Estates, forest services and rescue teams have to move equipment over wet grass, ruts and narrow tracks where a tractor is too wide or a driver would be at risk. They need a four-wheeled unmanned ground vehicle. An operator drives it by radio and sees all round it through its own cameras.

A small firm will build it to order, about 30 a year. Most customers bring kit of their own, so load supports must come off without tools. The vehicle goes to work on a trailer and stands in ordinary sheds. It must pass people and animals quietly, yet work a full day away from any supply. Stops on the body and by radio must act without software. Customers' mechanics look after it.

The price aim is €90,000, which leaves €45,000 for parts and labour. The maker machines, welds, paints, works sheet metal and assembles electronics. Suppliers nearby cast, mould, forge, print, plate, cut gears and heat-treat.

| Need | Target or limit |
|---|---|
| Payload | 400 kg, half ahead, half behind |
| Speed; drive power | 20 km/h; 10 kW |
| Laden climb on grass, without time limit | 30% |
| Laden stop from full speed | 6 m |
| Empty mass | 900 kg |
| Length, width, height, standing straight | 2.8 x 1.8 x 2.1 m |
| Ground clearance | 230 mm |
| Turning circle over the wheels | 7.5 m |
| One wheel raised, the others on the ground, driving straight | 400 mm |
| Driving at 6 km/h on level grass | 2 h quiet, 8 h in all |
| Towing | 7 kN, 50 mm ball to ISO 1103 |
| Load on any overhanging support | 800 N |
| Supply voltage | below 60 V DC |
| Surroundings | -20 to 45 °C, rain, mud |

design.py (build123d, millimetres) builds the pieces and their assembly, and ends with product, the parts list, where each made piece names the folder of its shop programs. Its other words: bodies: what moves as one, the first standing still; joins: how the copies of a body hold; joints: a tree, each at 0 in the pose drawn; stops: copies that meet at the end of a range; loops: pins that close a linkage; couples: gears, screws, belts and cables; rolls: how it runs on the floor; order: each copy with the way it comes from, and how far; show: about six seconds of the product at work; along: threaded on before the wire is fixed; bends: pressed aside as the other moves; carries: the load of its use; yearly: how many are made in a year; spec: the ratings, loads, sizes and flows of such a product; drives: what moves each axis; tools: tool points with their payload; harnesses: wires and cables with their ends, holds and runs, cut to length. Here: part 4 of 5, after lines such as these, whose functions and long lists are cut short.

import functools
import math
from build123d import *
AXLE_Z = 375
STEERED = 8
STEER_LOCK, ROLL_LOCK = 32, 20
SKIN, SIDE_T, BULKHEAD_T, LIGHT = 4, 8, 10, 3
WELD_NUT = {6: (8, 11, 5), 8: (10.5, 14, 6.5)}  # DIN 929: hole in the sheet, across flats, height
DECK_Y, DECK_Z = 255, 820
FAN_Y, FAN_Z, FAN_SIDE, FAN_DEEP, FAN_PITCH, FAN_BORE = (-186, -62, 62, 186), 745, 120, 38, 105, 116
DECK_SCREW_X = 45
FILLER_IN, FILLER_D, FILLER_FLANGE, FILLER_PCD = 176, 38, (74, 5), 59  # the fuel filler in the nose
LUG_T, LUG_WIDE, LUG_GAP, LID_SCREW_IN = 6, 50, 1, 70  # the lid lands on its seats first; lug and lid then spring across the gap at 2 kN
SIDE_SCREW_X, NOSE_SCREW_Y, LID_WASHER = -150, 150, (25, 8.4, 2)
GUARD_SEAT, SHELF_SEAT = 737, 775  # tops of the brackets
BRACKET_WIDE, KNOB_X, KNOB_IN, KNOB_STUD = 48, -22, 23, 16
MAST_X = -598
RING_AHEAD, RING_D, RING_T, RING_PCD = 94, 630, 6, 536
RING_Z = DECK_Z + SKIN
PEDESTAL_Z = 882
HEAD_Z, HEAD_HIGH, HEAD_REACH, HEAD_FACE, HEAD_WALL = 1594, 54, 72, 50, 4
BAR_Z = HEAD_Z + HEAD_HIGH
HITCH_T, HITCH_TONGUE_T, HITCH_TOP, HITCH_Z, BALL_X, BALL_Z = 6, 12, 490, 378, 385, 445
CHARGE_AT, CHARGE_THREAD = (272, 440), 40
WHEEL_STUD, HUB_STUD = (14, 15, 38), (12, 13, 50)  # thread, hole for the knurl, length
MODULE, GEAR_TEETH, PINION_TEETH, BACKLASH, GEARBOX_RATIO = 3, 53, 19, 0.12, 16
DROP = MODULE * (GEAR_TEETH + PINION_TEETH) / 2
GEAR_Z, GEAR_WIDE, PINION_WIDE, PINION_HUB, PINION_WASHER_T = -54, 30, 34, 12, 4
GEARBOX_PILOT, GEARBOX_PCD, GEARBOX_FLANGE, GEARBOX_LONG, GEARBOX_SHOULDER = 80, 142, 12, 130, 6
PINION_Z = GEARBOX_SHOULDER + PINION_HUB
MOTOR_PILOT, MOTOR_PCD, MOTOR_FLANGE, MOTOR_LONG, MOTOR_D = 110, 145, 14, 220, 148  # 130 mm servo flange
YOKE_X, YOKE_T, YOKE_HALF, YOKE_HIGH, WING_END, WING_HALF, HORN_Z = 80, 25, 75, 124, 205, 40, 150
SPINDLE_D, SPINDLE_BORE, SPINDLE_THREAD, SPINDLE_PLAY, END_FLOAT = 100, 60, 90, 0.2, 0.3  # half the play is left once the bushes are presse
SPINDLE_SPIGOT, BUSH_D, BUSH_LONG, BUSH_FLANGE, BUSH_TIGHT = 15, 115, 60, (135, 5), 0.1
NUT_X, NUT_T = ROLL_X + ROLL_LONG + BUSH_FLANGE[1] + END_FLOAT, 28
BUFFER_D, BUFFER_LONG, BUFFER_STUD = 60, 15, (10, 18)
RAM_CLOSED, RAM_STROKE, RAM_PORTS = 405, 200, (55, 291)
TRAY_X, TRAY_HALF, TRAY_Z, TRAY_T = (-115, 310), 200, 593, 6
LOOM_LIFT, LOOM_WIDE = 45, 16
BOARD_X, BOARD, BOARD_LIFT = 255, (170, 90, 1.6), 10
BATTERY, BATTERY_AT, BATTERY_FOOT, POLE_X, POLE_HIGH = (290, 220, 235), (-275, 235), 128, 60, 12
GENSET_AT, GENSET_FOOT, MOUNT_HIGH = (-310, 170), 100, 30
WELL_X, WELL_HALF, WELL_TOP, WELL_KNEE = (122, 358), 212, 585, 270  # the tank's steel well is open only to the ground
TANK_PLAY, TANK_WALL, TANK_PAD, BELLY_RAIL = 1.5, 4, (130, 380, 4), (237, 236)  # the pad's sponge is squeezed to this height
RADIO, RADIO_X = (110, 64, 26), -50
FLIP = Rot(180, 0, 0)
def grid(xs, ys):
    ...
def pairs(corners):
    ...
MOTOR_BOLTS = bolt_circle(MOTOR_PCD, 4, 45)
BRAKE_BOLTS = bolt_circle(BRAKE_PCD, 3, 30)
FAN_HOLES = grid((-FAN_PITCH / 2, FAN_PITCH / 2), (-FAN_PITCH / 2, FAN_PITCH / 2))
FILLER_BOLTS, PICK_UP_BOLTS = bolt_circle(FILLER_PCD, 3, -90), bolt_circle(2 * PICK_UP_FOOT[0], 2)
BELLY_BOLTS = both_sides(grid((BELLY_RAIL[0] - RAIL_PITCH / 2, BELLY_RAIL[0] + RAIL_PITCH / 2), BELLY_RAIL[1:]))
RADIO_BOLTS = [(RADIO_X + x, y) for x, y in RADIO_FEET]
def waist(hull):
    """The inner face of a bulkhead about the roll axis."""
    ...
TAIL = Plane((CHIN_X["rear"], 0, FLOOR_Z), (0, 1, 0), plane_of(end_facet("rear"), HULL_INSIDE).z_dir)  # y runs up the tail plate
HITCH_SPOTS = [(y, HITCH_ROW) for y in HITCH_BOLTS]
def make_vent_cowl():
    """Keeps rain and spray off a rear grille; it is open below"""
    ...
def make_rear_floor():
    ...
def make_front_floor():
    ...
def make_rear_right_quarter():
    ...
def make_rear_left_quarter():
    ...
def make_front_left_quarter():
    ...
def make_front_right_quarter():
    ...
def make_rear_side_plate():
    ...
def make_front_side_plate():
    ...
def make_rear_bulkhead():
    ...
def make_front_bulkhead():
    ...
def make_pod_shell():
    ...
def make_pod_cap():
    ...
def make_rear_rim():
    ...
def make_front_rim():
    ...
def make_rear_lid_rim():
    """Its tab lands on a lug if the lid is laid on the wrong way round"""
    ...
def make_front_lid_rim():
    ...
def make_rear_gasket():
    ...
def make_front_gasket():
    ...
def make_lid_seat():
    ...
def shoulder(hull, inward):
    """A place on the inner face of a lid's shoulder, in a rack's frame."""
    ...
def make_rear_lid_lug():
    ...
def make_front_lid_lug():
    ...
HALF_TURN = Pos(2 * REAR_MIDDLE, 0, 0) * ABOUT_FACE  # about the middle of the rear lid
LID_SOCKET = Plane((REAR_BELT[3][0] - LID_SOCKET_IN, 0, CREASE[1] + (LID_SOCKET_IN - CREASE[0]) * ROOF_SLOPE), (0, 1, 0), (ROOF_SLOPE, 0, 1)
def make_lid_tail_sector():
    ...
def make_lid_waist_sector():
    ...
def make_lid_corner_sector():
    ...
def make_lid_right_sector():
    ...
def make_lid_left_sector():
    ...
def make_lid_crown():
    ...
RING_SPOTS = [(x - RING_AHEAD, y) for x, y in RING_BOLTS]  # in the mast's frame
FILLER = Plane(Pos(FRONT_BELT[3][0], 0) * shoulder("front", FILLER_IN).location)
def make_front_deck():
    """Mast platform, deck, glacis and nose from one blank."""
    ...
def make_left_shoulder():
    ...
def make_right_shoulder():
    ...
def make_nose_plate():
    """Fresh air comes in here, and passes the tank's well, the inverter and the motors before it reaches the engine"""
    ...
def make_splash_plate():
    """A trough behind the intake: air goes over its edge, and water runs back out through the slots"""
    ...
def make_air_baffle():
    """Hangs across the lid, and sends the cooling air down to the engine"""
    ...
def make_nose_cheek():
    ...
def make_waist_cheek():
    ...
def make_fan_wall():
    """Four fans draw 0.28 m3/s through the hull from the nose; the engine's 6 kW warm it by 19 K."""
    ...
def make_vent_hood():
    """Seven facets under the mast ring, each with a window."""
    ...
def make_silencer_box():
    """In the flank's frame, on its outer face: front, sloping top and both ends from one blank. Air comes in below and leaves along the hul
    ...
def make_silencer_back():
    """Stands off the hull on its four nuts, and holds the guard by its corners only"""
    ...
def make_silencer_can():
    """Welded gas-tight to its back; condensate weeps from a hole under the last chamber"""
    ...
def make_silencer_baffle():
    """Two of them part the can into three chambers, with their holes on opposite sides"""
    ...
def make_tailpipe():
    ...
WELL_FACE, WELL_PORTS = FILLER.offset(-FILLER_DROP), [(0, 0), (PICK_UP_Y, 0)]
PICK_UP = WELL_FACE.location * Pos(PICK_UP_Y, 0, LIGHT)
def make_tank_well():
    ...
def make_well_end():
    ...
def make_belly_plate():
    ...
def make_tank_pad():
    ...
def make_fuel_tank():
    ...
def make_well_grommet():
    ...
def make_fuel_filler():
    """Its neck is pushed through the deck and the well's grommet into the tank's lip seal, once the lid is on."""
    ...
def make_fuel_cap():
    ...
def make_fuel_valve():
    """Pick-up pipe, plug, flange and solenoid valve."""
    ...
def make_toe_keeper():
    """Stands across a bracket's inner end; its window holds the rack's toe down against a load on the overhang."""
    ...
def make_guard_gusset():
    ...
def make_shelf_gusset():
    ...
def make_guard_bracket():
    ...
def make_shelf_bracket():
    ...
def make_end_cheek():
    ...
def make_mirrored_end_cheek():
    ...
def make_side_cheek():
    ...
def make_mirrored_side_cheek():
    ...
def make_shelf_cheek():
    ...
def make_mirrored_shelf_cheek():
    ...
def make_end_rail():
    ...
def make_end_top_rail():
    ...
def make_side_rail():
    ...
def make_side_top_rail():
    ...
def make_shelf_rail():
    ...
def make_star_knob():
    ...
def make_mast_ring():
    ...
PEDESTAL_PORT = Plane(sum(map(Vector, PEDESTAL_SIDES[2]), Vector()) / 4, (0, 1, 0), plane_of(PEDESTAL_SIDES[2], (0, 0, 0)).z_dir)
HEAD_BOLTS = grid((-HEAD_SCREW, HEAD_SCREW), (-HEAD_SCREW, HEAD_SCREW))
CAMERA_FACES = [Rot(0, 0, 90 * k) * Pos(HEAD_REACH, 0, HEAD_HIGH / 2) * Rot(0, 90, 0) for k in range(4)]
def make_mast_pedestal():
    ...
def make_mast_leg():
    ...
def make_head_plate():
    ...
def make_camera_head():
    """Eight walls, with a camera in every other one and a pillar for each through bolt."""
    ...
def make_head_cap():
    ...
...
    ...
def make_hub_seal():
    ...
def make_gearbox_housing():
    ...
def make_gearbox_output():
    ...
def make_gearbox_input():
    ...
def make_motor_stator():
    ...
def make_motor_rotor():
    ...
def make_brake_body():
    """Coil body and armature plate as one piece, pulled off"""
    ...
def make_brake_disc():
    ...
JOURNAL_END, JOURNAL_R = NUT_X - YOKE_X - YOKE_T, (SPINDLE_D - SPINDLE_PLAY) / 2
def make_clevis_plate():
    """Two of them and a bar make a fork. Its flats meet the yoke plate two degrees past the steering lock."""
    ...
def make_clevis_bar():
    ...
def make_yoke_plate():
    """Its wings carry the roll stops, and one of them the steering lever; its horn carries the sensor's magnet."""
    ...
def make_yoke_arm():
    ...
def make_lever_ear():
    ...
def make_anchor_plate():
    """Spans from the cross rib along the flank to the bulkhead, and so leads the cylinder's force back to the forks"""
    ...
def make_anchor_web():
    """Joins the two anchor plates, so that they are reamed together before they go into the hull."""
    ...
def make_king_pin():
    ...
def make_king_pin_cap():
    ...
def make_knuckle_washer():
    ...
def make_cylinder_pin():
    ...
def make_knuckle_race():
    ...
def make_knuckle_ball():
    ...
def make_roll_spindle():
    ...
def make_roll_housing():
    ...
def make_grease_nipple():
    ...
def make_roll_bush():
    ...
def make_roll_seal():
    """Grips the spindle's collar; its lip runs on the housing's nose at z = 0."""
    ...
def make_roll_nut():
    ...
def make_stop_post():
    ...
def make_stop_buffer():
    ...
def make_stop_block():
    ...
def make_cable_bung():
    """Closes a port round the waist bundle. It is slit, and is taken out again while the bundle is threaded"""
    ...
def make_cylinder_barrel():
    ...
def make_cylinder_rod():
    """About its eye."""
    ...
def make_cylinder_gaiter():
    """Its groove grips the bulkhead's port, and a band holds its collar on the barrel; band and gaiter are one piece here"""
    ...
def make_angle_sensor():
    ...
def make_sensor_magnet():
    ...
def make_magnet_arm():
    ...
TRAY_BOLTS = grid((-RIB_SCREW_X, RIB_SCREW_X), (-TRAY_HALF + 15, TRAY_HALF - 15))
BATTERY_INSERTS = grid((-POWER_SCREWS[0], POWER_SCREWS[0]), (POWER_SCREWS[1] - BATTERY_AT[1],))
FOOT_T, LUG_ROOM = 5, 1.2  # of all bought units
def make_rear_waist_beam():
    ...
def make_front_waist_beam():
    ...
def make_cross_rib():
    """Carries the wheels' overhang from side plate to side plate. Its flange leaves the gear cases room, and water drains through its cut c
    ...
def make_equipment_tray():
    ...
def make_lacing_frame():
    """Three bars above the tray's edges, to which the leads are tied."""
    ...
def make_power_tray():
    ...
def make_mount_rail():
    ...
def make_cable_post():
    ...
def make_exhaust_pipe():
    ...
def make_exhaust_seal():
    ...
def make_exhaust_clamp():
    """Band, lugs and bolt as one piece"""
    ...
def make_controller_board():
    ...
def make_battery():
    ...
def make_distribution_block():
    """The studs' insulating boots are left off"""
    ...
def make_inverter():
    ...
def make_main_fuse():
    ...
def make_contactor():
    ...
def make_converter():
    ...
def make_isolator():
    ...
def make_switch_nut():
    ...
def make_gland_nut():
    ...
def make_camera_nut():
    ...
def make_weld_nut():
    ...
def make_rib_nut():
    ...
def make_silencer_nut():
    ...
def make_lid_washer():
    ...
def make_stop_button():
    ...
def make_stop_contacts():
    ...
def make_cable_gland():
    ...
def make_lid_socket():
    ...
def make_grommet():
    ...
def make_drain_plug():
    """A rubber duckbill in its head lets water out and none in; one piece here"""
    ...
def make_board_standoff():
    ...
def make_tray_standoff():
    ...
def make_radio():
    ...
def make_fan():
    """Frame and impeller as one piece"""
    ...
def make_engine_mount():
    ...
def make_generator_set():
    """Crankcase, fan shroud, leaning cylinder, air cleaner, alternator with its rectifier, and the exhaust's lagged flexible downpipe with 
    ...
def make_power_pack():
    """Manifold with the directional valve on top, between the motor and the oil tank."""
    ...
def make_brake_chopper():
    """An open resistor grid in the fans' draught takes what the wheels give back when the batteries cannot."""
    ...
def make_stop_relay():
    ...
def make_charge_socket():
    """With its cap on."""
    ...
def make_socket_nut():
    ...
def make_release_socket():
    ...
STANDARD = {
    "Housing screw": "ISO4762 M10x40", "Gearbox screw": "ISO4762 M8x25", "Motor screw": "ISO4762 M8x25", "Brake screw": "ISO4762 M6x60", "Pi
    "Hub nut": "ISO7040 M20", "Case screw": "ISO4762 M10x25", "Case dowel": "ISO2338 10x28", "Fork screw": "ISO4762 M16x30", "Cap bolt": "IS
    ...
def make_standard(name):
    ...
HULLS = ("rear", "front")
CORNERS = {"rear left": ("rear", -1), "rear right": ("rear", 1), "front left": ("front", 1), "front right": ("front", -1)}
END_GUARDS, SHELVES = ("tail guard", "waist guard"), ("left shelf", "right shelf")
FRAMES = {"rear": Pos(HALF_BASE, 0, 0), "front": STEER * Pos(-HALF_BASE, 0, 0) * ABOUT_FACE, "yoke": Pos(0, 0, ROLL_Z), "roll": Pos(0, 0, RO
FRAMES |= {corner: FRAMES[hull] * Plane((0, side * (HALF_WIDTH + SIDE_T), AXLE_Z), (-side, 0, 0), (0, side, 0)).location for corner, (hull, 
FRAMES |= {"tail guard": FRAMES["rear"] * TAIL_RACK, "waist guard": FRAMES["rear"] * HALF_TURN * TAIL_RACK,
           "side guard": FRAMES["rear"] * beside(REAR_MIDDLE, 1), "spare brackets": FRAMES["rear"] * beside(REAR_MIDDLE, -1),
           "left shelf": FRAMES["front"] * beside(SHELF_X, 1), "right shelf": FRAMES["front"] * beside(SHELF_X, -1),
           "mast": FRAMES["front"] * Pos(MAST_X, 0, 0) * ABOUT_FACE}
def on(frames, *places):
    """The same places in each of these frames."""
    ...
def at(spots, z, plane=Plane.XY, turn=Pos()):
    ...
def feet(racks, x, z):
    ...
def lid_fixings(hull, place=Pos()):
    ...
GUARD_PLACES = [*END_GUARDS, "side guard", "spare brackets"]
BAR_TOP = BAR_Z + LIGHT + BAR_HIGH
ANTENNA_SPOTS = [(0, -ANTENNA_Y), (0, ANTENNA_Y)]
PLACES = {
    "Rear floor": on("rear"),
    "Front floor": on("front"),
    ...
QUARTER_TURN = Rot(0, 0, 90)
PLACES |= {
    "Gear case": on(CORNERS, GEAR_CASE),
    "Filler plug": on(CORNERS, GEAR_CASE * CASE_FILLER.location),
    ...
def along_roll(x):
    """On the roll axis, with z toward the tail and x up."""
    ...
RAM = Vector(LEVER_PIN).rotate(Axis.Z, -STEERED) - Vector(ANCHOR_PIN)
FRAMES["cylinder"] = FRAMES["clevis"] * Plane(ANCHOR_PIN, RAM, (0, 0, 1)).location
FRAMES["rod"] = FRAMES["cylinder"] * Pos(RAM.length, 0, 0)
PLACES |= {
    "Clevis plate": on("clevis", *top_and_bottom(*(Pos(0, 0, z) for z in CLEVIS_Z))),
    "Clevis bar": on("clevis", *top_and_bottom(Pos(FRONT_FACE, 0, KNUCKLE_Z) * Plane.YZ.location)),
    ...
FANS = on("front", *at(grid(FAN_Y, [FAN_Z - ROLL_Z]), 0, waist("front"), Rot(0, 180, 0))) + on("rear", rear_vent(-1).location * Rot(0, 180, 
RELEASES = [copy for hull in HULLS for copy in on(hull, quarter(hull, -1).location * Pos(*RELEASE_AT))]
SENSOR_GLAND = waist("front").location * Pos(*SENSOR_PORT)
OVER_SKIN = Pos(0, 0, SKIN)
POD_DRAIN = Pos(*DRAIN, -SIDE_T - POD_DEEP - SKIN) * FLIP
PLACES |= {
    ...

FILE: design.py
    "Well end": on("front", *(Plane.XZ.offset(y).location for y in (WELL_HALF, -WELL_HALF - LIGHT))),
    "Well grommet": on("front", *at(WELL_PORTS, 0, WELL_FACE)),
    "Fuel tank": on("front"),
    "Tank pad": on("front", Pos((WELL_X[0] + WELL_KNEE) / 2 + TANK_PLAY, 0, WELL_TOP - TANK_PAD[2])),
    "Fuel valve": on("front", PICK_UP),
    "Belly plate": on("front", Pos(0, 0, AXLE_Z - SKIN)),
    "Belly screw": on("front", *at(BELLY_BOLTS, AXLE_Z - SKIN, turn=FLIP)),
    "Fan": FANS,
    "Fan screw": [(hull, screw) for hull, fan in FANS for screw in at(FAN_HOLES, FAN_DEEP, Plane(fan))],
    "Lid washer": [copy for hull in HULLS for copy in lid_fixings(hull, shoulder(hull, LID_SCREW_IN).location * OVER_SKIN)],
    "Lid screw": [copy for hull in HULLS for copy in lid_fixings(hull, shoulder(hull, LID_SCREW_IN).offset(SKIN + LID_WASHER[2]).location)],
    "Lid socket": on("rear", HALF_TURN * LID_SOCKET.location * OVER_SKIN),
    "Cable gland": on("front", SENSOR_GLAND * Pos(0, 0, BULKHEAD_T)) + on("mast", PEDESTAL_PORT.offset(LIGHT).location),
    "Gland nut": on("front", SENSOR_GLAND * FLIP) + on("rear", HALF_TURN * LID_SOCKET.location * FLIP) + on("mast", PEDESTAL_PORT.location * FLIP, *at(ANTENNA_SPOTS, BAR_TOP - LIGHT, turn=FLIP))
    + [(hull, place * FLIP) for hull, place in RELEASES],
    "Radio": on("mast", Pos(RADIO_X, 0, PEDESTAL_Z) * FLIP),
    "Radio screw": on("mast", *at(RADIO_BOLTS, PEDESTAL_Z - FOOT_T, turn=FLIP)),
    "Camera nut": on("mast", *(Pos(0, 0, HEAD_Z) * face * Pos(0, 0, -HEAD_WALL) * FLIP for face in CAMERA_FACES)),
    "Head screw": on("mast", *at(HEAD_BOLTS, BAR_Z + LIGHT)),
    "Ring screw": on("mast", *at(RING_SPOTS, RING_Z + RING_T)),
    "Deck screw": on("front", Pos(DECK_SCREW_X, 0, RING_Z)),
    "Weld nut": [(rack, place * FLIP) for rack, place in feet(GUARD_PLACES, KNOB_X, GUARD_SEAT - SKIN) + feet(SHELVES, KNOB_X, SHELF_SEAT - SKIN)]
    + [copy for hull in HULLS for copy in lid_fixings(hull, shoulder(hull, LID_SCREW_IN).offset(-LUG_T - LUG_GAP).location * FLIP)]
    + on("mast", *at([*RING_SPOTS, (MAST_X - DECK_SCREW_X, 0)], DECK_Z, turn=FLIP * QUARTER_TURN)) + on(CORNERS, POD_DRAIN),
    "Rib nut": on(HULLS, *at(TRAY_BOLTS, TRAY_Z - SKIN, turn=FLIP * QUARTER_TURN)),
    "Drain plug": on(CORNERS, POD_DRAIN * Pos(0, 0, WELD_NUT[8][2])),
    "Fuel filler": on("front", FILLER.location * OVER_SKIN),
    "Filler screw": on("front", *at(FILLER_BOLTS, SKIN + FILLER_FLANGE[1], FILLER)),
    "Fuel cap": on("front", FILLER.offset(SKIN + FILLER_FLANGE[1]).location),
    "Cable bung": on("yoke", along_roll(YOKE_X + YOKE_T - SPINDLE_SPIGOT) * FLIP) + on("front", waist("front").offset(BULKHEAD_T).location),
    "Hitch bolt": on("rear", *at(HITCH_SPOTS, 0, HITCH_FACE)),
    "Hitch nut": on("rear", *at(HITCH_SPOTS, -HITCH_T, TAIL, FLIP)),
    "Tow ball nut": on("rear", Pos(BALL_X, 0, HITCH_Z) * FLIP),
}


def copies(name, piece):
    return [place * piece for _, place in PLACES[name]]


if __name__ == "__main__":
    assembly = Compound(children=[
        *copies("Rear floor", make_rear_floor()),  # Rear floor
        *copies("Front floor", make_front_floor()),  # Front floor
        *copies("Nose plate", make_nose_plate()),  # Nose plate
        *copies("Rear right quarter", make_rear_right_quarter()),  # Rear right quarter
        *copies("Rear left quarter", make_rear_left_quarter()),  # Rear left quarter
        *copies("Front left quarter", make_front_left_quarter()),  # Front left quarter
        *copies("Front right quarter", make_front_right_quarter()),  # Front right quarter
        *copies("Rear side plate", make_rear_side_plate()),  # Rear side plate
        *copies("Front side plate", make_front_side_plate()),  # Front side plate
        *copies("Rear bulkhead", make_rear_bulkhead()),  # Rear bulkhead
        *copies("Front bulkhead", make_front_bulkhead()),  # Front bulkhead
        *copies("Pod shell", make_pod_shell()),  # Pod shell
        *copies("Pod cap", make_pod_cap()),  # Pod cap
        *copies("Rear rim", make_rear_rim()),  # Rear rim
        *copies("Rear lid rim", make_rear_lid_rim()),  # Rear lid rim
        *copies("Front rim", make_front_rim()),  # Front rim
        *copies("Front lid rim", make_front_lid_rim()),  # Front lid rim
        *copies("Rear gasket", make_rear_gasket()),  # Rear gasket
        *copies("Front gasket", make_front_gasket()),  # Front gasket
        *copies("Lid seat", make_lid_seat()),  # Lid seat
        *copies("Rear lid lug", make_rear_lid_lug()),  # Rear lid lug
        *copies("Front lid lug", make_front_lid_lug()),  # Front lid lug
        *copies("Lid tail sector", make_lid_tail_sector()),  # Lid tail sector
        *copies("Lid waist sector", make_lid_waist_sector()),  # Lid waist sector
        *copies("Lid right sector", make_lid_right_sector()),  # Lid right sector
        *copies("Lid left sector", make_lid_left_sector()),  # Lid left sector
        *copies("Lid corner sector", make_lid_corner_sector()),  # Lid corner sector
        *copies("Lid crown", make_lid_crown()),  # Lid crown
        *copies("Front deck", make_front_deck()),  # Front deck
        *copies("Left shoulder", make_left_shoulder()),  # Left shoulder
        *copies("Right shoulder", make_right_shoulder()),  # Right shoulder
        *copies("Nose cheek", make_nose_cheek()),  # Nose cheek
        *copies("Waist cheek", make_waist_cheek()),  # Waist cheek
        *copies("Fan wall", make_fan_wall()),  # Fan wall
        *copies("Air baffle", make_air_baffle()),  # Air baffle
        *copies("Splash plate", make_splash_plate()),  # Splash plate
        *copies("Vent cowl", make_vent_cowl()),  # Vent cowl
        *copies("Vent hood", make_vent_hood()),  # Vent hood
        *copies("Silencer box", make_silencer_box()),  # Silencer box
        *copies("Silencer back", make_silencer_back()),  # Silencer back
        *copies("Silencer can", make_silencer_can()),  # Silencer can
        *copies("Silencer baffle", make_silencer_baffle()),  # Silencer baffle
        *copies("Silencer nut", make_silencer_nut()),  # Silencer nut
        *copies("Silencer screw", make_standard(STANDARD["Silencer screw"])),  # Silencer screw
        *copies("Tailpipe", make_tailpipe()),  # Tailpipe
        *copies("Guard bracket", make_guard_bracket()),  # Guard bracket
        *copies("Shelf bracket", make_shelf_bracket()),  # Shelf bracket
        *copies("Guard gusset", make_guard_gusset()),  # Guard gusset
        *copies("Shelf gusset", make_shelf_gusset()),  # Shelf gusset
        *copies("Toe keeper", make_toe_keeper()),  # Toe keeper
        *copies("End cheek", make_end_cheek()),  # End cheek
        *copies("Mirrored end cheek", make_mirrored_end_cheek()),  # Mirrored end cheek
        *copies("Side cheek", make_side_cheek()),  # Side cheek
        *copies("Mirrored side cheek", make_mirrored_side_cheek()),  # Mirrored side cheek
        *copies("Shelf cheek", make_shelf_cheek()),  # Shelf cheek
        *copies("Mirrored shelf cheek", make_mirrored_shelf_cheek()),  # Mirrored shelf cheek
        *copies("End rail", make_end_rail()),  # End rail
        *copies("End top rail", make_end_top_rail()),  # End top rail
        *copies("Side rail", make_side_rail()),  # Side rail
        *copies("Side top rail", make_side_top_rail()),  # Side top rail
        *copies("Shelf rail", make_shelf_rail()),  # Shelf rail
        *copies("Star knob", make_star_knob()),  # Star knob
        *copies("Mast ring", make_mast_ring()),  # Mast ring
        *copies("Mast pedestal", make_mast_pedestal()),  # Mast pedestal
        *copies("Mast leg", make_mast_leg()),  # Mast leg
        *copies("Head plate", make_head_plate()),  # Head plate
        *copies("Camera head", make_camera_head()),  # Camera head
        *copies("Head cap", make_head_cap()),  # Head cap
        *copies("Crossbar", make_crossbar()),  # Crossbar
        *copies("Antenna", make_antenna()),  # Antenna
        *copies("Camera", make_camera()),  # Camera
        *copies("Hitch plate", make_hitch_plate()),  # Hitch plate
        *copies("Hitch backing", make_hitch_backing()),  # Hitch backing
        *copies("Hitch tongue", make_hitch_tongue()),  # Hitch tongue

        *copies("Hitch gusset", make_hitch_gusset()),  # Hitch gusset
        *copies("Hitch cover", make_hitch_cover()),  # Hitch cover
        *copies("Tow ball", make_tow_ball()),  # Tow ball
        *copies("Lashing ring", make_lashing_ring()),  # Lashing ring
        *copies("Strap hook", make_strap_hook()),  # Strap hook
        *copies("Lid catch", make_lid_catch()),  # Lid catch
        *copies("Corner gusset", make_corner_gusset()),  # Corner gusset
        *copies("Tyre", make_tyre()),  # Tyre
        *copies("Wheel", make_wheel()),  # Wheel
        *copies("Gear case", make_gear_case()),  # Gear case
        *copies("Filler plug", make_filler_plug()),  # Filler plug
        *copies("Case dowel", make_standard(STANDARD["Case dowel"])),  # Case dowel
        *copies("Case screw", make_standard(STANDARD["Case screw"])),  # Case screw
        *copies("Gearbox housing", make_gearbox_housing()),  # Gearbox housing
        *copies("Gearbox output", make_gearbox_output()),  # Gearbox output
        *copies("Gearbox input", make_gearbox_input()),  # Gearbox input
        *copies("Gearbox screw", make_standard(STANDARD["Gearbox screw"])),  # Gearbox screw
        *copies("Pinion", make_pinion()),  # Pinion
        *copies("Pinion washer", make_pinion_washer()),  # Pinion washer
        *copies("Pinion bolt", make_standard(STANDARD["Pinion bolt"])),  # Pinion bolt
        *copies("Motor stator", make_motor_stator()),  # Motor stator
        *copies("Motor rotor", make_motor_rotor()),  # Motor rotor
        *copies("Motor screw", make_standard(STANDARD["Motor screw"])),  # Motor screw
        *copies("Brake body", make_brake_body()),  # Brake body
        *copies("Brake disc", make_brake_disc()),  # Brake disc
        *copies("Brake screw", make_standard(STANDARD["Brake screw"])),  # Brake screw
        *copies("Bearing housing", make_bearing_housing()),  # Bearing housing
        *copies("Housing screw", make_standard(STANDARD["Housing screw"])),  # Housing screw
        *copies("Inner cup", make_inner_cup()),  # Inner cup
        *copies("Inner cone", make_inner_cone()),  # Inner cone
        *copies("Outer cup", make_outer_cup()),  # Outer cup
        *copies("Outer cone", make_outer_cone()),  # Outer cone
        *copies("Bearing spacer", make_bearing_spacer()),  # Bearing spacer
        *copies("Hub seal", make_hub_seal()),  # Hub seal
        *copies("Axle", make_axle()),  # Axle
        *copies("Axle gear", make_axle_gear()),  # Axle gear
        *copies("Hub", make_hub()),  # Hub
        *copies("Hub washer", make_hub_washer()),  # Hub washer
        *copies("Hub nut", make_standard(STANDARD["Hub nut"])),  # Hub nut
        *copies("Wheel adapter", make_wheel_adapter()),  # Wheel adapter
        *copies("Hub stud", make_hub_stud()),  # Hub stud
        *copies("Adapter nut", make_adapter_nut()),  # Adapter nut
        *copies("Wheel stud", make_wheel_stud()),  # Wheel stud
        *copies("Wheel nut", make_wheel_nut()),  # Wheel nut
        *copies("Clevis plate", make_clevis_plate()),  # Clevis plate
        *copies("Clevis bar", make_clevis_bar()),  # Clevis bar
        *copies("Fork screw", make_standard(STANDARD["Fork screw"])),  # Fork screw
        *copies("King pin", make_king_pin()),  # King pin
        *copies("King pin screw", make_standard(STANDARD["King pin screw"])),  # King pin screw
        *copies("King pin cap", make_king_pin_cap()),  # King pin cap
        *copies("Cap bolt", make_standard(STANDARD["Cap bolt"])),  # Cap bolt
        *copies("Knuckle washer", make_knuckle_washer()),  # Knuckle washer
        *copies("Knuckle ball", make_knuckle_ball()),  # Knuckle ball
        *copies("Knuckle race", make_knuckle_race()),  # Knuckle race
        *copies("Yoke arm", make_yoke_arm()),  # Yoke arm
        *copies("Yoke plate", make_yoke_plate()),  # Yoke plate
        *copies("Lever ear", make_lever_ear()),  # Lever ear
        *copies("Anchor plate", make_anchor_plate()),  # Anchor plate
        *copies("Anchor web", make_anchor_web()),  # Anchor web
        *copies("Cylinder pin", make_cylinder_pin()),  # Cylinder pin
        *copies("Cylinder pin screw", make_standard(STANDARD["Cylinder pin screw"])),  # Cylinder pin screw
        *copies("Cylinder barrel", make_cylinder_barrel()),  # Cylinder barrel
        *copies("Cylinder rod", make_cylinder_rod()),  # Cylinder rod
        *copies("Cylinder gaiter", make_cylinder_gaiter()),  # Cylinder gaiter
        *copies("Roll spindle", make_roll_spindle()),  # Roll spindle
        *copies("Roll seal", make_roll_seal()),  # Roll seal
        *copies("Roll nut", make_roll_nut()),  # Roll nut
        *copies("Nut set screw", make_standard(STANDARD["Nut set screw"])),  # Nut set screw
        *copies("Roll housing", make_roll_housing()),  # Roll housing
        *copies("Roll bush", make_roll_bush()),  # Roll bush
        *copies("Roll housing screw", make_standard(STANDARD["Roll housing screw"])),  # Roll housing screw
        *copies("Grease nipple", make_grease_nipple()),  # Grease nipple
        *copies("Stop post", make_stop_post()),  # Stop post
        *copies("Stop buffer", make_stop_buffer()),  # Stop buffer
        *copies("Stop block", make_stop_block()),  # Stop block
        *copies("Angle sensor", make_angle_sensor()),  # Angle sensor
        *copies("Sensor screw", make_standard(STANDARD["Sensor screw"])),  # Sensor screw
        *copies("Magnet arm", make_magnet_arm()),  # Magnet arm
        *copies("Sensor magnet", make_sensor_magnet()),  # Sensor magnet
        *copies("Magnet arm screw", make_standard(STANDARD["Magnet arm screw"])),  # Magnet arm screw
        *copies("Cross rib", make_cross_rib()),  # Cross rib
        *copies("Rear waist beam", make_rear_waist_beam()),  # Rear waist beam
        *copies("Front waist beam", make_front_waist_beam()),  # Front waist beam
        *copies("Mount rail", make_mount_rail()),  # Mount rail
        *copies("Cable post", make_cable_post()),  # Cable post
        *copies("Exhaust pipe", make_exhaust_pipe()),  # Exhaust pipe
        *copies("Exhaust seal", make_exhaust_seal()),  # Exhaust seal
        *copies("Exhaust clamp", make_exhaust_clamp()),  # Exhaust clamp
        *copies("Equipment tray", make_equipment_tray()),  # Equipment tray
        *copies("Tray standoff", make_tray_standoff()),  # Tray standoff
        *copies("Lacing frame", make_lacing_frame()),  # Lacing frame
        *copies("Tray screw", make_standard(STANDARD["Tray screw"])),  # Tray screw
        *copies("Distribution block", make_distribution_block()),  # Distribution block
        *copies("Inverter", make_inverter()),  # Inverter
        *copies("Unit screw", make_standard(STANDARD["Unit screw"])),  # Unit screw
        *copies("Grommet", make_grommet()),  # Grommet
        *copies("Board standoff", make_board_standoff()),  # Board standoff
        *copies("Controller board", make_controller_board()),  # Controller board
        *copies("Board screw", make_standard(STANDARD["Board screw"])),  # Board screw
        *copies("Battery", make_battery()),  # Battery
        *copies("Power tray", make_power_tray()),  # Power tray
        *copies("Main fuse", make_main_fuse()),  # Main fuse
        *copies("Converter", make_converter()),  # Converter
        *copies("Contactor", make_contactor()),  # Contactor
        *copies("Isolator", make_isolator()),  # Isolator
        *copies("Charge socket", make_charge_socket()),  # Charge socket
        *copies("Socket nut", make_socket_nut()),  # Socket nut
        *copies("Release socket", make_release_socket()),  # Release socket
        *copies("Stop relay", make_stop_relay()),  # Stop relay
        *copies("Brake chopper", make_brake_chopper()),  # Brake chopper
        *copies("Stop button", make_stop_button()),  # Stop button
        *copies("Stop contacts", make_stop_contacts()),  # Stop contacts
        *copies("Switch nut", make_switch_nut()),  # Switch nut
        *copies("Generator set", make_generator_set()),  # Generator set
        *copies("Engine mount", make_engine_mount()),  # Engine mount
        *copies("Power pack", make_power_pack()),  # Power pack
        *copies("Foot screw", make_standard(STANDARD["Foot screw"])),  # Foot screw
        *copies("Tank well", make_tank_well()),  # Tank well
        *copies("Well end", make_well_end()),  # Well end
        *copies("Well grommet", make_well_grommet()),  # Well grommet
        *copies("Fuel tank", make_fuel_tank()),  # Fuel tank
        *copies("Tank pad", make_tank_pad()),  # Tank pad
        *copies("Fuel valve", make_fuel_valve()),  # Fuel valve
        *copies("Belly plate", make_belly_plate()),  # Belly plate
        *copies("Belly screw", make_standard(STANDARD["Belly screw"])),  # Belly screw
        *copies("Fan", make_fan()),  # Fan
        *copies("Fan screw", make_standard(STANDARD["Fan screw"])),  # Fan screw
        *copies("Lid washer", make_lid_washer()),  # Lid washer
        *copies("Lid screw", make_standard(STANDARD["Lid screw"])),  # Lid screw
        *copies("Lid socket", make_lid_socket()),  # Lid socket
        *copies("Cable gland", make_cable_gland()),  # Cable gland
        *copies("Gland nut", make_gland_nut()),  # Gland nut
        *copies("Radio", make_radio()),  # Radio
        *copies("Radio screw", make_standard(STANDARD["Radio screw"])),  # Radio screw
        *copies("Camera nut", make_camera_nut()),  # Camera nut
        *copies("Head screw", make_standard(STANDARD["Head screw"])),  # Head screw
        *copies("Ring screw", make_standard(STANDARD["Ring screw"])),  # Ring screw
        *copies("Deck screw", make_standard(STANDARD["Deck screw"])),  # Deck screw
        *copies("Weld nut", make_weld_nut()),  # Weld nut
        *copies("Rib nut", make_rib_nut()),  # Rib nut
        *copies("Drain plug", make_drain_plug()),  # Drain plug
        *copies("Fuel filler", make_fuel_filler()),  # Fuel filler
        *copies("Filler screw", make_standard(STANDARD["Filler screw"])),  # Filler screw
        *copies("Fuel cap", make_fuel_cap()),  # Fuel cap
        *copies("Cable bung", make_cable_bung()),  # Cable bung
        *copies("Hitch bolt", make_standard(STANDARD["Hitch bolt"])),  # Hitch bolt
        *copies("Hitch nut", make_standard(STANDARD["Hitch nut"])),  # Hitch nut
        *copies("Tow ball nut", make_standard(STANDARD["Tow ball nut"])),  # Tow ball nut
    ])


# ---------------------------------------------------------------- pieces

SAND, PALE = "#dcc29a paint", "#d6cba2 paint"
S355, S235 = "structural steel S355", "mild steel S235"

MADE = [
    (S355, SAND, ["Rear floor", "Front floor", "Nose plate", "Rear right quarter", "Rear left quarter", "Front left quarter", "Front right quarter", "Rear side plate", "Front side plate", "Rear bulkhead", "Front bulkhead",
                  "Pod shell", "Pod cap", "Rear rim", "Front rim", "Lid tail sector", "Lid waist sector", "Lid right sector", "Lid left sector", "Lid corner sector", "Lid crown", "Front deck", "Left shoulder",
                  "Right shoulder", "Nose cheek", "Waist cheek", "Fan wall", "Hitch plate", "Hitch tongue", "Hitch gusset", "Clevis plate", "Clevis bar", "Yoke arm", "Yoke plate", "Lever ear", "Anchor plate", "Anchor web",
                  "Roll spindle", "Roll housing", "Stop post", "Stop block", "Rear waist beam", "Front waist beam", "Rear lid rim", "Front lid rim", "Toe keeper",
                  "End cheek", "Mirrored end cheek", "Side cheek", "Mirrored side cheek", "Shelf cheek", "Mirrored shelf cheek", "Belly plate"]),
    (S235, SAND, ["Lid seat", "Rear lid lug", "Front lid lug", "Vent hood", "Guard bracket", "Shelf bracket", "Guard gusset", "Shelf gusset", "Corner gusset", "Lid catch", "Hitch cover",
                  "Air baffle", "Splash plate", "Vent cowl", "Tank well", "Well end",
                  "End rail", "End top rail", "Side rail", "Side top rail", "Shelf rail", "Cross rib", "Mount rail", "Cable post", "Magnet arm"]),
    ("stainless steel 304", SAND, ["Silencer box", "Tailpipe"]),
    ("stainless steel 304", "stainless steel", ["Exhaust pipe", "Silencer back", "Silencer can", "Silencer baffle"]),
    (S235, PALE, ["Mast ring", "Mast pedestal", "Mast leg", "Head plate", "Head cap", "Crossbar"]),
    (S355, "zinc steel", ["Pinion washer", "King pin cap"]),
    ("PA12", PALE, ["Camera head"]),
    ("foam", "black rubber", ["Rear gasket", "Front gasket", "Tank pad"]),  # closed-cell silicone sponge, good to 200 C beside the silencer
    ("steel C45", SAND, ["Bearing housing"]),
    ("steel C45", PALE, ["Wheel adapter", "Hub", "Hub washer"]),
    ("steel C45", "zinc steel", ["Roll nut"]),
    ("steel C45", "steel", ["Bearing spacer"]),
    ("alloy steel 42CrMo4", "zinc steel", ["Axle", "King pin"]),
    ("alloy steel 42CrMo4", "chrome", ["Cylinder pin"]),
    ("case-hardening steel 16MnCr5", "ground steel", ["Axle gear", "Pinion"]),
    ("phosphor bronze", "bronze", ["Roll bush"]),
    ("aluminium 6061-T6", "aluminium", ["Gear case", "Equipment tray", "Lacing frame", "Power tray"]),
    ("FR4", "green plastic", ["Controller board"]),
    (S355, SAND, ["Hitch backing"]),
]


def threads(male, d, pitch, spots, start, end):
    return [{"male": male, "d": d, "pitch": pitch, "from": [x, y, start], "to": [x, y, end]} for x, y in spots]


def bought(name, material, finish, grams, tapped=()):
    return {"bought": name, "material": material, "finish": finish, "grams": grams} | ({"threads": tapped} if tapped else {})


MIDDLE = [(0, 0)]
GEARBOX_NAME = f"planetary gearbox size 120, two-stage {GEARBOX_RATIO}:1, 260 N m, 416 N m peak, 6500 rpm, keyed input, splined output, taper roller output bearings"
MOTOR_NAME = "brushless servo motor 48 V 2.5 kW, interior magnets, 12 N m at 2000 rpm, 36 N m peak, 6500 rpm by field weakening, 130 flange, with encoder, winding sensor and rear shaft"
BRAKE_NAME = "spring-applied brake 16 N m, 24 V, bore 20, 128 x 48.4"
INNER_NAME, OUTER_NAME = "taper roller bearing 30210, 50 x 90 x 21.75", "taper roller bearing 30209, 45 x 85 x 20.75"
KNUCKLE_NAME = "spherical plain bearing GE 40 FW-2RS, 40 x 68 x 40, PTFE fabric, sealed, maintenance-free"
CYLINDER_NAME = "double-acting hydraulic steering cylinder, bore 50, rod 30, stroke 200, eyes with sealed PTFE-lined bushes for 25 mm pins, 180 bar"
FILLER_NAME = "deck fuel filler, 38 mm neck 300 long, with flange gasket, screw cap and O-ring"
STOP_NAME = "emergency stop button 22 mm, 40 mm head, twist release, 2 NC, 10 A, IP67"

BOUGHT = {
    "Tyre": bought("pneumatic tyre 7.50L-16, industrial bar tread, 750 x 200, 6 ply, 650 kg", "rubber NR", "#2b2c30 rubber", 17000),
    "Wheel": bought("steel disc wheel 6 x 16, six holes on 180, with valve", "steel", PALE, 14000),
    "Gearbox housing": bought(GEARBOX_NAME, "steel", "black paint", 5600, threads(False, 8, 1.25, MOTOR_BOLTS, -GEARBOX_LONG, 20 - GEARBOX_LONG)),
    "Gearbox output": bought(GEARBOX_NAME, "steel", "steel", 2600, threads(False, 10, 1.5, MIDDLE, PINION_Z + PINION_WIDE - 0.5, PINION_Z + PINION_WIDE - 22.5)),
    "Gearbox input": bought(GEARBOX_NAME, "steel", "steel", 500),
    "Motor stator": bought(MOTOR_NAME, "aluminium", "dark grey paint", 10900, threads(False, 6, 1, BRAKE_BOLTS, -MOTOR_LONG, 15 - MOTOR_LONG)),
    "Motor rotor": bought(MOTOR_NAME, "steel", "steel", 4900),
    "Brake body": bought(BRAKE_NAME, S235, "zinc steel", 2344),
    "Brake disc": bought(BRAKE_NAME, "steel hub, aluminium disc with linings", "black linings", 255),
    "Inner cup": bought(INNER_NAME, "bearing steel 100Cr6", "ground steel", 190),
    "Inner cone": bought(INNER_NAME, "bearing steel 100Cr6", "ground steel", 350),
    "Outer cup": bought(OUTER_NAME, "bearing steel 100Cr6", "ground steel", 170),
    "Outer cone": bought(OUTER_NAME, "bearing steel 100Cr6", "ground steel", 310),
    "Hub seal": bought("rotary shaft seal 70 x 90 x 10, type A, nbr", "rubber NBR", "black rubber", 55),
    "Wheel stud": bought("knurled wheel stud M14 x 1.5 x 38, class 10.9", "steel", "zinc steel", 62, threads(True, 14, 1.5, MIDDLE, 14, WHEEL_STUD[2])),
    "Hub stud": bought("knurled wheel stud M12 x 1.5 x 50, class 10.9", "steel", "zinc steel", 58, threads(True, 12, 1.5, MIDDLE, 20, HUB_STUD[2])),
    "Wheel nut": bought("flanged wheel nut M14 x 1.5, flat seat, class 10", "steel", PALE, 33, threads(False, 14, 1.5, MIDDLE, 0, 14)),
    "Adapter nut": bought("flanged wheel nut M12 x 1.5, flat seat, class 10", "steel", PALE, 22, threads(False, 12, 1.5, MIDDLE, 0, 12)),
    "Knuckle washer": bought("hardened support washer DIN 988 S 40 x 50 x 2.5", "spring steel", "ground steel", 14),
    "Knuckle race": bought(KNUCKLE_NAME, "bearing steel 100Cr6", "blackened steel", 190),
    "Knuckle ball": bought(KNUCKLE_NAME, "bearing steel 100Cr6", "blackened steel", 360),
    "Cylinder barrel": bought(CYLINDER_NAME, "steel", "grey paint", 3833),
    "Cylinder rod": bought(CYLINDER_NAME, "steel, hard chromed", "chrome", 2712),
    "Grease nipple": bought("grease nipple DIN 71412 A M8", "steel", "zinc steel", 7, threads(True, 8, 1.25, MIDDLE, 0, -7)),
    "Stop buffer": bought("polyurethane buffer 60 x 15, 92 Shore A, on a steel plate with an M10 stud", "TPU", "black plastic", 95, threads(True, 10, 1.5, MIDDLE, 0, -BUFFER_STUD[1])),
    "Roll seal": bought("V-ring seal V-140 A", "rubber NBR", "black rubber", 28),
    "Cylinder gaiter": bought("rubber gaiter for a 100 mm hole in 10 mm plate, collar 60 mm with its band clip", "rubber NBR", "black rubber", 90),
    "Drain plug": bought("one-way drain plug M8 with a duckbill valve, with thread lock", "stainless steel 303", "stainless steel", 10, threads(True, 8, 1.25, MIDDLE, 0, -8)),
    "Cable bung": bought("split rubber cable bung for a 60 mm hole, bundle 19 to 22 mm", "rubber EPDM", "black rubber", 42),
    "Filler plug": bought("screw plug DIN910 M12x1.5, steel, hexagon head 13, with copper ring", S235, "zinc steel", 23, threads(True, 12, 1.5, MIDDLE, -0.75, -10.5)),
    "Lid washer": bought("washer 8.4 x 25 x 2 with a bonded EPDM sealing face", "stainless steel 304", SAND, 6),
    "Fuel filler": bought(FILLER_NAME, "aluminium", SAND, 310, threads(False, FILLER_D - 4, 2, MIDDLE, FILLER_FLANGE[1], -10)),
    "Fuel cap": bought(FILLER_NAME, "aluminium", SAND, 55, threads(True, FILLER_D - 4, 2, MIDDLE, 0, -12)),
    "Fuel valve": bought("fuel pick-up 38 mm with a normally closed solenoid valve, 24 V 8 W, with leads", "aluminium", "aluminium", 280),
    "Well grommet": bought("petrol-proof rubber grommet 50 x 37 x 3", "rubber NBR", "black rubber", 12),
    "Rib nut": bought("hexagon weld nut DIN 929 M6", S235, SAND, 3, threads(False, 6, 1, MIDDLE, -0.8, WELD_NUT[6][2])),
    "Weld nut": bought("hexagon weld nut DIN 929 M8", S235, SAND, 6, threads(False, 8, 1.25, MIDDLE, -0.8, WELD_NUT[8][2])),
    "Silencer nut": bought("hexagon weld nut DIN 929 M8, A2", "stainless steel 304", "stainless steel", 6, threads(False, 8, 1.25, MIDDLE, -0.8, WELD_NUT[8][2])),
    "Exhaust seal": bought("exhaust gasket sleeve 25 x 37 x 25, knitted wire and mica, 800 C", "stainless wire and mica", "dark steel", 38),
    "Exhaust clamp": bought("exhaust band clamp 29 to 31 mm, 18 wide, with M6 bolt", "stainless steel 304", "stainless steel", 45),
    "Angle sensor": bought("contactless absolute angle encoder, 5 V, IP69K, with lead", "PBT-GF30", "black plastic", 40),
    "Sensor magnet": bought("position magnet 18 x 6 with M4 stud", "stainless steel 304", "stainless steel", 12, threads(True, 4, 0.7, MIDDLE, 0, 5)),
    "Battery": bought("LiFePO4 battery 25.6 V 150 Ah, 300 A peak, with BMS protection, thermistor, shunt, cell heater and two CAN sockets", "aluminium", "#27496d paint", 30000, threads(False, 6, 1, BATTERY_INSERTS, BATTERY[2], BATTERY[2] - 12)),
    "Distribution block": bought("fused power distribution block, a plus and a minus bar of five M8 studs with boots, 5 A auxiliary socket, 80 V 300 A, stud fuses of 60, 100 and 150 A", "PBT-GF30 V0", "black plastic", 1100),
    "Inverter": bought("two-channel brushless motor controller 48 V, 2 x 60 A, 220 A peak, CAN, precharge, safe torque off, active short circuit against overvoltage", "aluminium", "aluminium", 2600),
    "Main fuse": bought("ANL fuse 200 A 80 V in its holder", "PBT-GF30 V0", "black plastic", 180),
    "Contactor": bought("sealed DC contactor 500 A, 24 V coil", "PBT-GF30 V0", "black plastic", 430),
    "Converter": bought("DC-DC converter 48 V to 24 V, 300 W, potted, with leads", "aluminium", "aluminium", 520),
    "Isolator": bought("two-pole battery isolator key switch, 300 A with twin output studs and a fused 10 A second pole off the battery stud, IP67", "PA6-GF30 V0", "black plastic", 320, threads(True, 22, 1.5, MIDDLE, 0, 14)),
    "Charge socket": bought("two-pole charging and slave socket 80 V 200 A, M40 x 1.5, touch-proof, IP67, with cap and leads", "PA6-GF30 V0", "black plastic", 260, threads(True, CHARGE_THREAD, 1.5, MIDDLE, 0, -14)),
    "Socket nut": bought("lock nut M40 x 1.5", "brass", "nickel-plated", 30, threads(False, CHARGE_THREAD, 1.5, MIDDLE, 0, 6)),
    "Release socket": bought("M12 panel plug, 4 A, M16 x 1.5, with sealing cap and a Micro-Fit header behind", "brass", SAND, 25, threads(True, 16, 1.5, MIDDLE, 0, -10)),
    "Stop relay": bought("safety relay 24 V, two force-guided make contacts 8 A, screw terminals", "PA6 V0", "grey plastic", 90),
    "Brake chopper": bought("braking chopper 58 V with a 4 kW forced-air resistor, thermal cut-out, SB175 inlet and four fused fan outlets", "aluminium", "aluminium", 4500),
    "Stop button": bought(STOP_NAME, "PA6", "#d8381e plastic", 28, threads(True, 22, 1.5, MIDDLE, -0.5, -14)),
    "Stop contacts": bought(STOP_NAME, "PA6", "grey plastic", 28),
    "Switch nut": bought("panel lock nut M22 x 1.5", "brass", "nickel-plated", 10, threads(False, 22, 1.5, MIDDLE, 0, 5)),
    "Generator set": bought("petrol DC generator set 212 cc, 56 V 3.5 kW, electric start, fuel pump, CAN control, and a wired run input that holds its ignition and its output contactor", "cast aluminium", "aluminium", 33000),
    "Engine mount": bought("rubber buffer mount 40 x 30 M8, stud 10 mm and tapped hole", "steel plates on rubber", "black rubber", 85,
                           threads(True, 8, 1.25, MIDDLE, 0, -10) + threads(False, 8, 1.25, MIDDLE, MOUNT_HIGH, MOUNT_HIGH - 13)),
    "Power pack": bought("hydraulic power pack 48 V 1.5 kW, 7 L/min at 100 bar, with start relay, 4/3 solenoid valve, load-holding and relief valves", "steel", "grey paint", 16000),
    "Fuel tank": bought("fuel tank 17 L with two lip-sealed 38 mm ports, filler flap, and a two-way vent and roll-over valve", "HDPE", "#a8281e plastic", 2000),
    "Fan": bought("high-pressure axial fan 120 x 120 x 38, 48 V 62 W (36 to 60 V), 440 m3/h, 620 Pa, thermistor speed control, IP68, with lead", "PBT-GF30", "black plastic", 430),
    "Grommet": bought("rubber grommet 16 x 10 x 6", "rubber EPDM", "black rubber", 2),
    "Board standoff": bought("hexagon standoff M3 x 10, male and female", "stainless steel 303", "stainless steel", 2, threads(True, 3, 0.5, MIDDLE, 0, -6) + threads(False, 3, 0.5, MIDDLE, BOARD_LIFT, BOARD_LIFT - 6)),
    "Tray standoff": bought("hexagon standoff M6 x 45, male and female", "steel", "zinc steel", 50, threads(True, 6, 1, MIDDLE, 0, -16) + threads(False, 6, 1, MIDDLE, LOOM_LIFT, LOOM_LIFT - 12)),
    "Lid socket": bought("M12 panel socket, 8 pins, M16 x 1.5, with a Micro-Fit header behind", "brass", "nickel-plated", 25, threads(True, 16, 1.5, MIDDLE, 0, -10)),
    "Cable gland": bought("cable gland M16 x 1.5, long thread, cable 4 to 8 mm, IP68", "PA6", "black plastic", 9, threads(True, 16, 1.5, MIDDLE, 0, -15)),
    "Gland nut": bought("lock nut M16 x 1.5", "brass", "nickel-plated", 3, threads(False, 16, 1.5, MIDDLE, 0, 3)),
    "Radio": bought("MIMO radio modem with four video inputs, two-aerial GNSS, inertial unit, CAN and a fail-safe remote stop output, 24 V 12 W, IP67", "aluminium", "black paint", 320),
    "Antenna": bought("blade antenna 2.4 GHz with an active L1/L2 GNSS element in its tip, 200 long, M16 stud, with two leads", "ASA", "white plastic", 220, threads(True, 16, 1.5, MIDDLE, 0, -10)),
    "Camera": bought("panel camera M20 x 1, wide angle, IP69K, with lead", "aluminium", "black paint", 25, threads(True, 20, 1, MIDDLE, 0, -12)),
    "Camera nut": bought("lock nut M20 x 1", "aluminium", "black paint", 2, threads(False, 20, 1, MIDDLE, 0, 3)),
    "Star knob": bought("star knob 40, M8x16 stud, DIN 6336", "PA6-GF30 on a steel stud", "black plastic", 27, threads(True, 8, 1.25, MIDDLE, 0, -KNOB_STUD)),
    "Tow ball": bought("tow ball 50 mm, ISO 1103, M20 shank", "steel", "dark steel", 800, threads(True, 20, 2.5, MIDDLE, -4, -38)),
    "Lashing ring": bought("weld-on lashing ring 40 x 46", S235, SAND, 80),
    "Strap hook": bought("weld-on strap link with ring, 85 long", S235, SAND, 90),
}

PIECES = {name: {"folder": name.lower().replace(" ", "_"), "material": material, "finish": finish} for material, finish, names in MADE for name in names}
FITTED_DRY = ("Hub nut", "Hitch nut", "Tow ball nut", "Case dowel")  # these hold by themselves; on all others the thread lock also seals the hole
PIECES |= BOUGHT | {name: {"bought": size if name in FITTED_DRY else f"{size} with thread lock"} for name, size in STANDARD.items()}
PIECES["Roll spindle"]["threads"] = threads(True, SPINDLE_THREAD, 2, MIDDLE, JOURNAL_END + 4, JOURNAL_END + NUT_T + 2)
PIECES["Roll nut"]["threads"] = threads(False, SPINDLE_THREAD, 2, MIDDLE, 5, NUT_T)
for painted in ("Lid screw", "Hitch bolt"):
    PIECES[painted]["finish"] = SAND
PIECES["Hub nut"]["finish"] = PALE

# ---------------------------------------------------------------- bodies, joins and joints

TURNING = {"wheel": ["Tyre", "Wheel", "Wheel stud", "Wheel nut", "Hub stud", "Adapter nut", "Wheel adapter", "Hub", "Hub washer", "Hub nut", "Axle", "Axle gear", "Inner cone", "Outer cone", "Bearing spacer"],
           "pinion": ["Gearbox output", "Pinion", "Pinion washer", "Pinion bolt"],
           "rotor": ["Motor rotor", "Gearbox input", "Brake disc"]}
FRONT_FRAMES = ("front", "front left", "front right", "clevis", "mast", *SHELVES)


def body_of(piece, frame):
    for part, members in TURNING.items():
        if piece in members:
            return f"{frame} {part}"
    return frame if frame in ("yoke", "cylinder", "rod") else "front" if frame in FRONT_FRAMES else "rear"


def named(piece, *frames):
    return [f"{piece}-{k}" for k, (frame, _) in enumerate(PLACES[piece], 1) if frame in frames or not frames]


def one(piece, frame):
    return named(piece, frame)[0]


def place_of(copy):
    piece, _, k = copy.rpartition("-")
    return PLACES[piece][int(k) - 1][1]


def point(place, *p):
    return [round(v, 3) for v in ((FRAMES[place] if isinstance(place, str) else place) * Pos(*p)).position]


def way(place, *v):
    return [round(c, 6) for c in (Rot(*(FRAMES[place] if isinstance(place, str) else place).orientation) * Pos(*v)).position]


BODIES = {}
for piece, places in PLACES.items():
    for copy, (frame, _) in zip(named(piece), places):
        BODIES.setdefault(body_of(piece, frame), []).append(copy)
BODY = {copy: body for body, members in BODIES.items() for copy in members}


def join(kind, piece, *others):
    """Joins each copy of a piece to the nearest copy of each other piece on its body. A single copy may stand for a piece."""
    def members(name):
        return named(name) if name in PLACES else [name]

    return [[copy, min(near, key=lambda other: (place_of(other).position - place_of(copy).position).length), kind]
            for copy in members(piece) for name in others if (near := [other for other in members(name) if BODY[other] == BODY[copy]])]


REAR_SECTORS = ["Lid tail sector-1", "Lid corner sector-1", "Lid right sector-1", "Lid corner sector-2", "Lid waist sector-1", "Lid corner sector-3", "Lid left sector-1", "Lid corner sector-4"]
RACK_BASE = {"tail guard": "Lid tail sector-1", "waist guard": "Lid waist sector-1", "side guard": "Lid right sector-1", "spare brackets": "Lid left sector-1", "left shelf": "Left shoulder-1", "right shelf": "Right shoulder-1"}
RACK_KIND = {**dict.fromkeys(END_GUARDS, "End"), "side guard": "Side", **dict.fromkeys(SHELVES, "Shelf")}
QUARTERS = {"rear": ["Rear right quarter-1", "Rear left quarter-1"], "front": ["Front left quarter-1", "Front right quarter-1"]}
SHOULDERS = ["Left shoulder-1", "Right shoulder-1"]
CHOPPER_RAILS, CHOPPER_SCREWS, PICK_UP_SCREWS = named("Mount rail")[-2:], named("Foot screw")[-4:], named("Unit screw")[-2:]


def rack_pieces(rack):
    kind = RACK_KIND[rack]
    return one(f"{kind} cheek", rack), one(f"Mirrored {kind.lower()} cheek", rack), [copy for name in (f"{kind} rail", f"{kind} top rail") if name in PLACES for copy in named(name, rack)]


def rib_nuts(hull):
    nuts = named("Rib nut", hull)
    return list(zip(named("Cross rib", hull), (nuts[2:], nuts[:2])))


# MAG welds; hull plates meet corner to corner and are welded from outside. Weld nuts are projection welded to their sheets beforehand.
WELDS = [*pairs(REAR_SECTORS), *((sector, other) for sector in REAR_SECTORS for other in ("Rear lid rim-1", "Lid crown-1"))]
for hull in HULLS:
    pan, wall, rim, beam = (f"{hull.title()} {piece}-1" for piece in ("floor", "bulkhead", "rim", "waist beam"))
    WELDS += [(wall, pan), (rim, pan), (rim, wall), (beam, wall), (beam, pan), *grid(named("Cross rib", hull), named(f"{hull.title()} side plate"))]
    WELDS += [(nut, rib) for rib, nuts in rib_nuts(hull) for nut in nuts] + grid(named("Lid seat", hull), [rim])
    WELDS += [(lug, other) for lug, nut in zip(named(f"{hull.title()} lid lug"), named("Weld nut", hull)) for other in (rim, nut)]
    WELDS += [(copy, pan) for piece in ("Cross rib", "Mount rail", "Cable post", "Strap hook", "Vent cowl", "Tank well", "Well end") for copy in named(piece, hull) if copy not in CHOPPER_RAILS]
    for side, panel, lashing in zip(named(f"{hull.title()} side plate"), QUARTERS[hull], named("Lashing ring", hull)):
        WELDS += [(side, pan), (side, rim), (panel, pan), (panel, side), (panel, rim), (lashing, panel)]
for side, nose, back in zip(SHOULDERS, named("Nose cheek"), named("Waist cheek")):
    WELDS += [(nose, side), (back, side), (back, "Fan wall-1"), (back, "Front deck-1"), *((copy, other) for copy in (side, nose) for other in ("Front deck-1", "Front lid rim-1"))]
WELDS += [("Nose plate-1", other) for other in ("Front floor-1", "Front rim-1", *QUARTERS["front"])]
WELDS += [("Front deck-1", "Front lid rim-1"), ("Fan wall-1", "Front lid rim-1"), ("Fan wall-1", "Front deck-1"), ("Vent hood-1", "Front deck-1"), ("Vent hood-1", "Fan wall-1"), ("Tailpipe-1", "Silencer can-1"),
          ("Mast pedestal-1", "Mast ring-1"), ("Crossbar-1", "Head cap-1"), ("Hitch tongue-1", "Hitch plate-1"), ("Roll spindle-1", "Yoke plate-1"), *((copy, "Front floor-1") for copy in named("Lashing ring")[4:])]
for rack, base in RACK_BASE.items():
    kind = "Shelf" if rack in SHELVES else "Guard"
    for angle, gusset, keeper, nut in zip(*(named(piece, rack) for piece in (f"{kind} bracket", f"{kind} gusset", "Toe keeper", "Weld nut"))):
        WELDS += [(angle, base), (gusset, base), (gusset, angle), (keeper, angle), (keeper, gusset), (nut, angle)]
WELDS += [*zip(named("Weld nut", *CORNERS), named("Pod cap")), *grid(["Front deck-1"], named("Weld nut", "mast") + CHOPPER_RAILS)]
WELDS += [(copy, "Silencer back-1") for piece in ("Silencer nut", "Exhaust pipe", "Silencer baffle", "Silencer can", "Silencer box") for copy in named(piece)]
WELDS += [(tube, side) for rack in RACK_KIND for tube in rack_pieces(rack)[2] for side in rack_pieces(rack)[:2]]

JOINS = [[a, b, "weld"] for a, b in WELDS] + [
    *join("weld", "Pod shell", "Rear floor", "Front floor", "Rear side plate", "Front side plate", "Pod cap"), *join("weld", "Pod cap", "Rear floor", "Front floor"),
    *join("weld", "Clevis plate", "Clevis bar"), *join("weld", "Anchor plate", "Anchor web", "Front side plate", "Cross rib-4", "Front floor", "Front bulkhead"),
    *join("weld", "Stop block", "Rear bulkhead"), *join("weld", "Stop post", "Yoke plate"), *join("weld", "Hitch backing", "Rear floor"),
    *join("weld", "Well end", "Tank well"), *join("weld", "Splash plate", "Nose plate"), *join("weld", "Air baffle", "Front deck", *SHOULDERS), *join("glue", "Tank pad", "Tank well"), *join("press", "Cable bung", "Roll spindle", "Front bulkhead"),
    *join("weld", "Yoke arm", "Yoke plate"), *join("weld", "Lever ear", "Yoke plate"), *join("weld", "Mast leg", "Mast pedestal", "Head plate"), *join("weld", "Hitch gusset", "Hitch plate", "Hitch tongue", "Hitch cover"),
    *join("weld", "Corner gusset", "Front bulkhead"), *join("weld", "Lid catch", "Front lid rim"),
    *join("glue", "Rear gasket", "Rear rim-1"), *join("glue", "Front gasket", "Front rim-1"),
    *join("press", "Wheel stud", "Wheel adapter"), *join("press", "Hub stud", "Hub"), *join("press", "Case dowel", "Gear case"), *join("press", "Roll seal", "Roll spindle"), *join("press", "Cylinder gaiter", "Front bulkhead"),
    *join("press", "Inner cup", "Bearing housing"), *join("press", "Outer cup", "Bearing housing"), *join("press", "Hub seal", "Bearing housing"),
    *join("press", "Inner cone", "Axle"), *join("press", "Outer cone", "Axle"), *join("press", "Roll bush", "Roll housing"), *join("press", "Knuckle race", "Yoke arm"),
    *join("press", "Exhaust seal", "Exhaust pipe"), *join("clamp", "Exhaust clamp", "Generator set"),
    *join("press", "Tyre", "Wheel"),  # the beads are levered over the flange and seated by air pressure
]


def hinge(name, base, moves, place, **more):
    return {"name": name, "type": "hinge", "on": base, "moves": moves, "at": point(place, 0, 0, 0), "axis": way(place, 0, 0, 1), **more}


JOINTS = [
    hinge("twist", "rear", "yoke", FRAMES["yoke"] * along_roll(0), range=[-ROLL_LOCK, ROLL_LOCK], holds_by="load"),  # passive: it follows rough ground, and stays at 0 on a level floor
    hinge("steer", "yoke", "front", "yoke", range=[-STEER_LOCK - STEERED, STEER_LOCK - STEERED]),
    hinge("cylinder swing", "front", "cylinder", "cylinder"),
    {"name": "cylinder stroke", "type": "slide", "on": "cylinder", "moves": "rod", "at": point("rod", 0, 0, 0), "axis": way("rod", 1, 0, 0), "range": [round(RAM_CLOSED + s - RAM.length, 2) for s in (0, RAM_STROKE)]},
]
COUPLES = []
DRIVES = [{"joint": "steer", "by": ["Cylinder barrel-1", "Cylinder rod-1"], "rated": 1700, "peak": 2050, "speed": 20, "brake": True}]  # pulling at 100 bar, at full lock and straight ahead; the load-holding valves are its brake
for corner, (hull, _) in CORNERS.items():
    for part, up in (("wheel", 0), ("pinion", DROP), ("rotor", DROP)):
        JOINTS.append(hinge(f"{corner} {part}", hull, f"{corner} {part}", FRAMES[corner] * Pos(0, up), axis=way(hull, 0, -1 if hull == "rear" else 1, 0)))
    COUPLES += [{"follows": f"{corner} pinion", "drive": f"{corner} wheel", "ratio": -GEAR_TEETH / PINION_TEETH, "between": [one("Pinion", corner), one("Axle gear", corner)]},
                {"follows": f"{corner} rotor", "drive": f"{corner} pinion", "ratio": GEARBOX_RATIO, "between": [one("Gearbox input", corner), one("Gearbox output", corner)], "unit": True}]
    DRIVES.append({"joint": f"{corner} wheel", "by": [one("Motor stator", corner), one("Motor rotor", corner)], "rated": 495, "peak": 745, "speed": 870, "brake": True})

# ---------------------------------------------------------------- order of assembly

UP, DOWN = (0, 0, 1), (0, 0, -1)


def first(*members):
    return {"put": list(members)}


def put(members, place, direction, travel):
    return {"put": [members] if isinstance(members, str) else members, "from": way(place, *Vector(direction).normalized()), "travel": travel}


def fit(piece, frame, direction=UP, travel=80, but=()):
    """All copies of a piece in a frame, from one side of that frame."""
    return put([copy for copy in named(piece, frame) if copy not in but], frame, direction, travel)


def each(members, direction=UP, travel=40):
    """One step for each copy, from a side of its own."""
    return [put(copy, place_of(copy), direction, travel) for copy in members]


def led(copy, place, *moves):
    """A way in of several moves, counted from the copy's place outward."""
    return {"put": [copy], "path": [way(place, *move) for move in moves]}


def group(name, *steps):
    return {"group": name, "steps": list(steps)}


def with_nuts(sheet, nuts, direction=UP, travel=80):
    """A sheet gets its weld nuts on the bench, and then goes in."""
    return [group(f"{sheet} with nuts", first(sheet), *each(nuts, UP, 10)), put(f"@{sheet} with nuts", Pos(), direction, travel)]


def bracket_steps(kind, racks):
    brackets = [step for angle, nut in zip(named(f"{kind} bracket"), named("Weld nut", *racks)) for step in with_nuts(angle, [nut])]
    return [put(named(f"{kind} gusset"), Pos(), UP, 80), *brackets, put(named("Toe keeper", *racks), Pos(), UP, 50)]
